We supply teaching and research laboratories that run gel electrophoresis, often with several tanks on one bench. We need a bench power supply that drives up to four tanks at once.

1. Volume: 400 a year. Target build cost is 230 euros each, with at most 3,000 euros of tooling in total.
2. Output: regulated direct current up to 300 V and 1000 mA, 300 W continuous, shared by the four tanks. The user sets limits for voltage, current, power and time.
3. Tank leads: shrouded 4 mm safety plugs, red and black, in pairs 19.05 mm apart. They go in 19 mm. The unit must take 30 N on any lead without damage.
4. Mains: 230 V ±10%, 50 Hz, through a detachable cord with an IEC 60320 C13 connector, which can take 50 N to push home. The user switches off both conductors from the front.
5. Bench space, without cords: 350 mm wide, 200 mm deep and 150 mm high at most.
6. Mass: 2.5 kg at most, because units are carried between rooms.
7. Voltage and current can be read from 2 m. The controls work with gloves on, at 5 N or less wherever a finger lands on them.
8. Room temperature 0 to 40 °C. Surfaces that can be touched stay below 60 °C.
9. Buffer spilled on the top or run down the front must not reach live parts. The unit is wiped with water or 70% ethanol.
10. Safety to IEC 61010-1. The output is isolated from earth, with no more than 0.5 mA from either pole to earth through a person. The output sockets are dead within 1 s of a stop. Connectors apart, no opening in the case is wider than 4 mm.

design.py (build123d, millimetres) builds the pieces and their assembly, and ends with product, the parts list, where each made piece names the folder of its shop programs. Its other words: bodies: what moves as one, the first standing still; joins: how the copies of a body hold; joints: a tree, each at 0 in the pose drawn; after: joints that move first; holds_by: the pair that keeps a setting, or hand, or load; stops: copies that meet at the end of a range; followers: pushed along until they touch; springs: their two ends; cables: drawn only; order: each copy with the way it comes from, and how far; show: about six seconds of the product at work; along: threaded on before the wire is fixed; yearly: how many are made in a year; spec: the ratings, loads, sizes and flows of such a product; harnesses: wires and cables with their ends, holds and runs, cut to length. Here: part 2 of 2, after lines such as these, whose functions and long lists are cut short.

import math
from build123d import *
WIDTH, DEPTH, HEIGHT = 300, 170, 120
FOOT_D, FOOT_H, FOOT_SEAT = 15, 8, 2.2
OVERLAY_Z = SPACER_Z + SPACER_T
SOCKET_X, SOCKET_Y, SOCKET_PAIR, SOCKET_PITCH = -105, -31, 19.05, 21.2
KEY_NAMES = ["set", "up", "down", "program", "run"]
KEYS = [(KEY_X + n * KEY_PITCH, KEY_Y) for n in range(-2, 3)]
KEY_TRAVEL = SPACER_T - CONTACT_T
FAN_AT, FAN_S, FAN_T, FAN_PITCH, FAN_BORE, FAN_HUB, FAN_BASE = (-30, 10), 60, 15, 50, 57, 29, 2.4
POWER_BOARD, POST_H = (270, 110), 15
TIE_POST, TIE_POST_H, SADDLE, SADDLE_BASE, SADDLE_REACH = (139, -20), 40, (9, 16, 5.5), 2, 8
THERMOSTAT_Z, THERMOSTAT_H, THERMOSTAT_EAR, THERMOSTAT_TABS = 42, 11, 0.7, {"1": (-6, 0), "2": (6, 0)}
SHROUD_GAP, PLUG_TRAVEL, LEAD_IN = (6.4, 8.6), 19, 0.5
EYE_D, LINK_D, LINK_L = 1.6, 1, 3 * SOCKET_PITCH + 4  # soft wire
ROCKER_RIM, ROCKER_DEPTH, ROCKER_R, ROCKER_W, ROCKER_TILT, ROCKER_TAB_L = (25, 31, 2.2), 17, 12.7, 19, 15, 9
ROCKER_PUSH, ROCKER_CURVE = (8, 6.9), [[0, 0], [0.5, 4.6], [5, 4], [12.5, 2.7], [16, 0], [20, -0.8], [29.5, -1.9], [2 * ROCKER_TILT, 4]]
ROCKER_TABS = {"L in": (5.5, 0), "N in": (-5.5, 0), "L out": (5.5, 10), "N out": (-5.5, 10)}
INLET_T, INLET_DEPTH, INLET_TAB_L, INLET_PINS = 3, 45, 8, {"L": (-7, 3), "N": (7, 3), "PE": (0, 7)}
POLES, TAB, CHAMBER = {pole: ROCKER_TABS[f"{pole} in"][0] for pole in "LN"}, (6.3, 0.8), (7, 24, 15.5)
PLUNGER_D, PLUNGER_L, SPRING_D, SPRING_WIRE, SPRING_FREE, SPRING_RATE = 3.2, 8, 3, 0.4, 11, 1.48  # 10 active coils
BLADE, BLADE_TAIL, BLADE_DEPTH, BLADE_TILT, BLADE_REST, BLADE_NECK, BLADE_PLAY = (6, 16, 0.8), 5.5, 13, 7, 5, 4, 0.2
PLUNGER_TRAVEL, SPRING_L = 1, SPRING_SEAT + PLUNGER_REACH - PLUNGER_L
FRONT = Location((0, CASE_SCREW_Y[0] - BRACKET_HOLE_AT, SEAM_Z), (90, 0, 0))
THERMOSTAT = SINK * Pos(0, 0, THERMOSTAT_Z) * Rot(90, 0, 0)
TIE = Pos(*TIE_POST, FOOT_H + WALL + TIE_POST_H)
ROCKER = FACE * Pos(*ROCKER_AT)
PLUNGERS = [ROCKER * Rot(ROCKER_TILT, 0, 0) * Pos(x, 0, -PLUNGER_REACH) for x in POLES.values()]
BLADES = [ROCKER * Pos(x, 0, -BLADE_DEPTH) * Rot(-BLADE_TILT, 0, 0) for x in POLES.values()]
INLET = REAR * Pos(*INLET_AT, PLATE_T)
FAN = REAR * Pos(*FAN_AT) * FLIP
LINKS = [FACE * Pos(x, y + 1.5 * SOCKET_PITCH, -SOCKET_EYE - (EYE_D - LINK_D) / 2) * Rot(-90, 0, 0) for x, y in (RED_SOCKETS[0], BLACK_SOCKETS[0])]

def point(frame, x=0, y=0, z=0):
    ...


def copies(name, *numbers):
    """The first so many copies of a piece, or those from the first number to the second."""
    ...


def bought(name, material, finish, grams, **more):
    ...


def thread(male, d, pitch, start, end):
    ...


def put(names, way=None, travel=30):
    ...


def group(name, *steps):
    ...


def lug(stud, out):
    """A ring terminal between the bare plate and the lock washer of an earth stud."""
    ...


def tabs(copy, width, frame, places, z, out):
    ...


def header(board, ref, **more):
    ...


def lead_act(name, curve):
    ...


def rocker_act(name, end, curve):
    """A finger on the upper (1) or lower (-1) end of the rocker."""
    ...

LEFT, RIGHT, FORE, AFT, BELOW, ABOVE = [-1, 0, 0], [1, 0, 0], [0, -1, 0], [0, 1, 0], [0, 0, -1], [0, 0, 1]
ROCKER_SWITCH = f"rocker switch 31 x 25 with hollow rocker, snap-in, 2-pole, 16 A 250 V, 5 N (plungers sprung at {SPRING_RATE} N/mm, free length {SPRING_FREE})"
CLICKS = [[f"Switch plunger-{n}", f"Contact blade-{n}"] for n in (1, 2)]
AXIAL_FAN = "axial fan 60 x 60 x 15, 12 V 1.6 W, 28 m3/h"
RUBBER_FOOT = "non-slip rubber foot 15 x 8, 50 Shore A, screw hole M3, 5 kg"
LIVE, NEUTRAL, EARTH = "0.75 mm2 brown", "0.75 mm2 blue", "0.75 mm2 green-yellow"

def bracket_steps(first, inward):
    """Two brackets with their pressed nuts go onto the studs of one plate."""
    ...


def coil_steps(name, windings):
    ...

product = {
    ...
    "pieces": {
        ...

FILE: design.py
        "Rocker": bought(ROCKER_SWITCH, "pa66", "black plastic", 3.6),
        "Switch plunger": bought(ROCKER_SWITCH, "acetal (POM)", "white plastic", 0.08),
        "Plunger spring": bought(ROCKER_SWITCH, "spring steel", "steel", 0.1),
        "Contact blade": bought(ROCKER_SWITCH, "copper, silver-plated", "silver", 0.7),
        "Mains inlet": bought("IEC appliance inlet C14 with line filter and two fuses 5 x 20 T4A, 250 V, screwed", "pa6", "black plastic", 55),
        "Fan frame": bought(AXIAL_FAN, "pbt, glass-filled", "black plastic", 24),
        "Fan rotor": bought(AXIAL_FAN, "pbt, glass-filled", "dark grey plastic", 17),
        "Foot": bought(RUBBER_FOOT, "rubber", "black rubber", 1.3),
        "Foot washer": bought(RUBBER_FOOT, "zinc steel", "zinc steel", 0.3),
        "Board post": bought("hexagon standoff M3 x 15, female-female, 5.5 across flats, nylon", "pa66", "white plastic", 0.4,
                             threads=[thread(False, 3, 0.5, [0, 0, 0], [0, 0, POST_H])]),
        "Tie post": bought("hexagon standoff M3 x 40, female-female, 5.5 across flats, nylon", "pa66", "white plastic", 1,
                           threads=[thread(False, 3, 0.5, [0, 0, 0], [0, 0, TIE_POST_H])]),
        "Tie saddle": bought("cable tie saddle 16 x 9, screw hole M3", "pa66", "white plastic", 0.5),
        "Sink spacer": bought("spacer sleeve 3.2 x 6 x 4, nylon", "pa66", "white plastic", 0.1),
        "Lock washer": bought("spring lock washer M4, DIN 127 B, 4.1 x 7.6 x 0.9", "spring steel", "zinc steel", 0.2),
        "MOSFET lock washer": bought("spring lock washer M3, DIN 127 B, 3.1 x 6.2 x 0.8", "spring steel", "zinc steel", 0.1),
        "Case screw": {"bought": "ISO7045 M4x8", "finish": "stainless steel"},
        **{name: {"bought": standard} for standard, names in {
            "ISO7045 M3x6": ["Display screw", "Thermostat screw"], "ISO7045 M3x8": ["Board screw", "Saddle screw"], "ISO7045 M3x10": ["Floor screw"],
            "ISO7045 M3x12": ["Foot screw", "Sink screw", "MOSFET screw"], "ISO7045 M4x25": ["Fan screw"], "ISO10642 M3x10": ["Inlet screw"],
            "ISO7089 M3": ["MOSFET washer"], "ISO10511 M3": ["Foot nut"],
            "ISO4032 M3": ["Bracket nut", "Inlet nut"], "ISO4032 M4": ["Earth nut"], "ISO10511 M4": ["Fan nut"], "CLINCH M4": ["Clinch nut"],
            "STUD M3x8": ["Bracket stud"], "STUD M4x10": ["Earth stud"], "STANDOFF M3x8": ["Display standoff"]}.items() for name in names},
    },
    "bodies": {"case": ["Lower shell-1"], "rocker": ["Rocker-1"], "fan": ["Fan rotor-1"],
               **{f"{pole} {body}": [copy] for pole, pair in zip(POLES, CLICKS) for body, copy in zip(("plunger", "blade"), pair)},
               **{f"{name} key": [pad] for name, pad in zip(KEY_NAMES, copies("Key contact", 5))}},
    "joins": [
        # press: self-clinching, the sheet flows into an undercut
        *[[nut, f"Bracket-{n // 2 + 1}", "press"] for n, nut in enumerate(copies("Clinch nut", 8))],
        *[[part, "Front plate-1", "press"] for part in copies("Bracket stud", 4) + copies("Earth stud", 2) + copies("Display standoff", 4)],
        *[[part, "Rear plate-1", "press"] for part in copies("Bracket stud", 5, 8) + copies("Earth stud", 3, 4)],
        *[[layer, face, "glue"] for layer in ["Panel shim-1", "Key circuit-1", *copies("Display filter", 2)] for face in ("Front plate-1", "Key spacer-1")],
        *[[layer, "Overlay-1", "glue"] for layer in ["Key spacer-1", *copies("Key contact", 5)]],
        ["Edge seal-1", "Overlay-1", "glue"], ["Edge seal-2", "Rear plate-1", "glue"],
        *[[strip, "Lower shell-1", "glue"] for strip in copies("Seam seal", 2)],
        *[[tab, f"Socket link-{n // 4 + 1}", "solder"] for n, tab in enumerate(copies("Socket contact", 8))],
        ["Mains switch-1", "Front plate-1", "snap"],
        *[[display, "Display board-1", "solder"] for display in copies("LED display", 2)],
        *[[part, "Power board-1", "solder"] for part in copies("MOSFET", 2) + ["Transformer former-1", "Choke former-1"]],
        # glue: winding tension and varnish
        ["Primary winding-1", "Transformer former-1", "glue"], ["Winding barrier-1", "Primary winding-1", "glue"],
        ["Secondary winding-1", "Winding barrier-1", "glue"], ["Outer wrap-1", "Secondary winding-1", "glue"], ["Choke winding-1", "Choke former-1", "glue"],
        *[[tape, under, "glue"] for name, under in (("Primary", "Transformer former-1"), ("Secondary", "Winding barrier-1")) for tape in copies(f"{name} margin", 2)],
        *[[core, f"{name} former-1", "glue"] for name in ("Transformer", "Choke") for core in copies(f"{name} core", 2)],
        *[[*copies(f"{name} core", 2), "glue"] for name in ("Transformer", "Choke")],
    ],
    "joints": [
        {"name": "power", "type": "hinge", "on": "case", "moves": "rocker", "at": point(ROCKER), "axis": LEFT, "range": [0, 2 * ROCKER_TILT],
         "holds_by": CLICKS[0]},
        *[{"name": f"{pole} plunge", "type": "slide", "on": "rocker", "moves": f"{pole} plunger", "at": point(place), "axis": list(place.z_axis.direction),
           "range": [0, PLUNGER_TRAVEL]} for pole, place in zip(POLES, PLUNGERS)],
        *[{"name": f"{pole} contact", "type": "hinge", "on": "case", "moves": f"{pole} blade", "at": point(place), "axis": RIGHT, "range": [0, 2 * BLADE_TILT]}
          for pole, place in zip(POLES, BLADES)],
        {"name": "cooling", "type": "hinge", "on": "case", "moves": "fan", "at": point(FAN), "axis": FORE},
        *[{"name": name, "type": "slide", "on": "case", "moves": f"{name} key", "at": point(FRONT, *at, OVERLAY_Z), "axis": AFT, "range": [0, KEY_TRAVEL]}
          for name, at in zip(KEY_NAMES, KEYS)],
    ],
    "stops": [*[{"joint": "power", "at": angle, "between": ["Rocker-1", "Mains switch-1"]} for angle in (0, 2 * ROCKER_TILT)],
              *[{"joint": f"{pole} contact", "at": angle, "between": [blade, "Mains switch-1"]} for pole, (_, blade) in zip(POLES, CLICKS) for angle in (0, 2 * BLADE_TILT)]],
    # The plunger follows the blade, and the blade tips to whichever side the plunger stands on
    "followers": [follower for pole, pair in zip(POLES, CLICKS) for way in (1, -1)
                  for follower in ({"joint": f"{pole} plunge", "between": pair, "toward": -1}, {"joint": f"{pole} contact", "between": pair[::-1], "toward": way})],
    "springs": [{"copy": spring, "from": [f"{pole} plunger", point(place, z=PLUNGER_L)], "to": ["rocker", point(place, z=PLUNGER_L + SPRING_L)]}
                for spring, pole, place in zip(copies("Plunger spring", 2), POLES, PLUNGERS)],
    "order": [
        coil_steps("Transformer", [copies("Primary margin", 2), ["Primary winding-1"], ["Winding barrier-1"],
                                   copies("Secondary margin", 2), ["Secondary winding-1"], ["Outer wrap-1"]]),
        coil_steps("Choke", [["Choke winding-1"]]),
        group("half bridge", put(["Heat sink-1"]), put(["Thermostat-1"], FORE),
              *[put(copies(name, 2), FORE) for name in ("Thermostat screw", "Insulating pad", "MOSFET", "MOSFET washer", "MOSFET lock washer", "MOSFET screw")]),
        group("converter", put(["Power board-1"]), put(copies("Sink spacer", 2), ABOVE), put(["@half bridge"], ABOVE), put(copies("Sink screw", 2), BELOW),
              put(["@transformer"], ABOVE), put(["@choke"], ABOVE)),
        group("readout", put(["Display board-1"]), *[put([f"LED display-{n}", f"LED segments-{n}"], FORE) for n in (1, 2)]),
        group("front", put(["Front plate-1"]), put(copies("Bracket stud", 4) + copies("Earth stud", 2) + copies("Display standoff", 4), FORE),
              put(["Panel shim-1"], FORE), put(["Key circuit-1", *copies("Display filter", 2)], FORE), put(["Key spacer-1"], FORE),
              put(copies("Key contact", 5), FORE), put(["Overlay-1"], FORE), put(["Edge seal-1"], FORE),
              put(copies("Red socket", 4) + copies("Black socket", 4) + copies("Socket contact", 8), FORE, 40), put(copies("Socket nut", 8), AFT, 40),
              put(copies("Socket link", 2), ABOVE, 100), put(["Mains switch-1", "Rocker-1", *copies("Plunger spring", 2), *CLICKS[0], *CLICKS[1]], FORE, 40),
              put(["@readout"], AFT), put(copies("Display screw", 4), AFT), *bracket_steps(1, AFT)),
        group("rear", put(["Rear plate-1"]), put(copies("Bracket stud", 5, 8) + copies("Earth stud", 3, 4), AFT), put(["Edge seal-2"], AFT), *bracket_steps(3, FORE),
              put(["Mains inlet-1"], AFT, 60), put(copies("Inlet screw", 2), AFT), put(copies("Inlet nut", 2), FORE),
              put(["Fan frame-1", "Fan rotor-1"], FORE), put(copies("Fan screw", 4), AFT), put(copies("Fan nut", 4), FORE)),
        put(["Lower shell-1"]), put(copies("Foot", 4) + copies("Foot washer", 4), BELOW), put(copies("Foot screw", 4), BELOW), put(copies("Foot nut", 4), ABOVE),
        put([*copies("Board post", 6), "Tie post-1"], ABOVE), put(copies("Floor screw", 7), BELOW),
        put(["@converter"], ABOVE, 60), put(copies("Board screw", 6), ABOVE), put(["Tie saddle-1"], ABOVE), put(["Saddle screw-1"], ABOVE),
        put(["@rear"], AFT, 70), put(["@front"], FORE, 50), put(copies("Case screw", 2), LEFT), put(copies("Case screw", 3, 4), RIGHT),
        *[put(copies(name, *numbers), way) for name in ("Lock washer", "Earth nut") for numbers, way in (((1, 2), AFT), ((3, 4), FORE))],
        put(copies("Seam seal", 2), ABOVE), put(["Upper shell-1"], ABOVE, 70), put(copies("Case screw", 5, 6), LEFT), put(copies("Case screw", 7, 8), RIGHT),
    ],
    "harnesses": [
        {"name": "Mains", "after": "Case screw-4",
         "ends": {"inlet": tabs("Mains inlet-1", 4.8, INLET, INLET_PINS, -INLET_DEPTH, FORE),
                  "switch": tabs("Mains switch-1", 6.3, ROCKER, ROCKER_TABS, -ROCKER_DEPTH, AFT),
                  "board": header("Power board", "J1"), "earth": lug(3, [-0.87, 0, -0.5]), "rear": lug(4, BELOW), "front": lug(1, BELOW)},
         "holds": {"tie": {"tie": "Tie saddle-1", "at": point(TIE, 0, SADDLE_REACH, SADDLE[2] + 3.3), "along": AFT}},
         "runs": [{"via": ["switch", 52, "tie"], "cover": "ties"}, {"via": ["tie", 85, "inlet"], "cover": "ties"},
                  ["front", 85, "tie"], ["tie", 39, "board"], ["tie", 110, "rear"], ["inlet", 95, "earth"]],
         "wires": [["L_IN", "inlet.L", "switch.L in", LIVE, 2.7], ["N_IN", "inlet.N", "switch.N in", NEUTRAL, 2.7],
                   ["L", "switch.L out", "board.1", LIVE, 2.7], ["N", "switch.N out", "board.2", NEUTRAL, 2.7],
                   ["PE", "inlet.PE", "earth.1", EARTH], ["PE", "rear.1", "front.1", EARTH]]},
        # The two output wires are sleeved together up to the fork, so that each holds the other
        {"name": "Output", "after": "Case screw-4",
         "ends": {"board": header("Power board", "J2"),
                  **{pole: {"on": f"Socket link-{n + 1}", "by": "solder", "at": point(LINKS[n], 0, LINK_D / 2, SOCKET_PITCH), "out": AFT} for n, pole in enumerate(["red", "black"])}},
         "holds": {"fork": {"at": [SOCKET_X, -31, 75], "along": ABOVE}},
         "runs": [{"via": ["board", 21, "fork"], "cover": "sleeve"}, ["fork", 29, "red"], ["fork", 29, "black"]],
         "wires": [["OUT+", "board.1", "red.1", "0.75 mm2 600 V red", 1], ["OUT-", "board.2", "black.1", "0.75 mm2 600 V black", 1]]},
        {"name": "Control earth", "after": "Case screw-4", "ends": {"board": header("Power board", "J5"), "plate": lug(2, ABOVE)},
         "runs": [["board", 50, "plate"]], "wires": [["GND", "board.3", "plate.1", "AWG22 green-yellow"]]},
        {"name": "Thermostat lead", "after": "Case screw-4",
         "ends": {"thermostat": tabs("Thermostat-1", 6.3, THERMOSTAT, THERMOSTAT_TABS, THERMOSTAT_H, FORE), "board": header("Power board", "J6")},
         "runs": [{"via": ["thermostat", 60, "board"], "cover": "sleeve"}],
         "wires": [["+12V", "thermostat.1", "board.1", "AWG22 red", 0.07], ["+12V_SW", "thermostat.2", "board.4", "AWG22 orange", 0.07]]},
        {"name": "Fan lead", "after": "Case screw-4",
         "ends": {"fan": {"on": "Fan frame-1", "by": "lead", "at": point(FAN, -FAN_S / 2, 0, FAN_BASE), "out": LEFT, "row": ABOVE}, "board": header("Power board", "J4")},
         "runs": [["fan", 65, "board"]], "wires": [["+12V", "fan.1", "board.1", "AWG26 red", 0.13], ["GND", "fan.2", "board.2", "AWG26 black", 0.13]]},
        {"name": "Ribbon", "after": "Case screw-4", "ends": {"power": header("Power board", "J3", exit=AFT), "display": header("Display board", "J1", exit=BELOW)},
         "runs": [["power", 60, "display"]], "cables": [{"kind": "ribbon 10-way", "from": "power", "to": "display", "amps": 0.2}]},
        {"name": "Key tail", "after": "Display screw-4", "ends": {"keys": header("Key circuit", "J1"), "display": header("Display board", "J2")},
         "runs": [["keys", 20, "display"]], "cables": [{"kind": "FFC 6-way 1.0 pitch", "from": "keys", "to": "display", "amps": 0.001}]},
    ],
    "spec": {
        "size": [306, 175, FOOT_H + HEIGHT], "grams": 1770, "volts": 230, "watts": 350, "ip": 20,
        "mates": [["Socket contact-1", "4 mm socket"]], "wetted": [], "meets": ["water", "ethanol"], "range_c": [0, 40],
        "loads": [{"on": "Red socket-4", "newtons": 30, "way": AFT}, {"on": "Mains inlet-1", "newtons": 50, "way": FORE}],
        "acts": [
            {"act": "lift", "mate": "bench", "grip": "Lower shell-1", "at": [WIDTH / 2 - 10, 0, FOOT_H], "by": ["weight"],
             "curve": [[0, 0], [1, 17], [100, 17]], "source": "worked"},
            {"act": "push the mains cord in", "mate": "IEC C13 connector", "grip": "Mains inlet-1", "at": point(INLET, *INLET_PINS["PE"], INLET_T),
             "hold": "Upper shell-1", "by": ["contact springs of the connector on three pins"], "curve": [[0, 0], [2, 10], [5, 30], [15, 25], [16.5, 50]],
             "source": "taken from the withdrawal force in IEC 60320, 10 to 50 N"},
            lead_act("plug in a tank lead", [[0, 0], [4, 1], [8, 12], [12, 8], [18, 8], [PLUG_TRAVEL, 25]]),
            rocker_act("switch on", 1, ROCKER_CURVE),
            # A fingertip 8 wide needs 2.4 N in the middle of a key, and 3.4 N at 9 from it
            {"act": "key press", "joint": "run", "from": 0, "to": KEY_TRAVEL, "grip": "Key contact-5", "at": point(FRONT, *KEYS[4], OVERLAY_Z), "hold": "Upper shell-1",
             "by": ["stretching of the overlay, which is bonded round the key"], "curve": [[0, 0], [0.1, 0.6], [0.2, 1.6], [KEY_TRAVEL, 2.4]], "source": "worked"},
            rocker_act("switch off", -1, [[2 * ROCKER_TILT - angle, force] for angle, force in ROCKER_CURVE]),
            lead_act("pull a tank lead out", [[0, 0], [0.5, 10], [2, 8], [11, 7], [15, 0], [PLUG_TRAVEL, 0]]),
        ],
    },
    "show": [
        {"move": {"power": 2 * ROCKER_TILT}, "seconds": 0.7}, {"light": True, "seconds": 0.8},
        *[{"move": {key: travel}, "seconds": 0.2} for key in KEY_NAMES for travel in (KEY_TRAVEL, 0)],
        {"move": {"cooling": 1800}, "seconds": 2.5, "steady": True},  # the fan runs whenever the mains is on
    ],
}
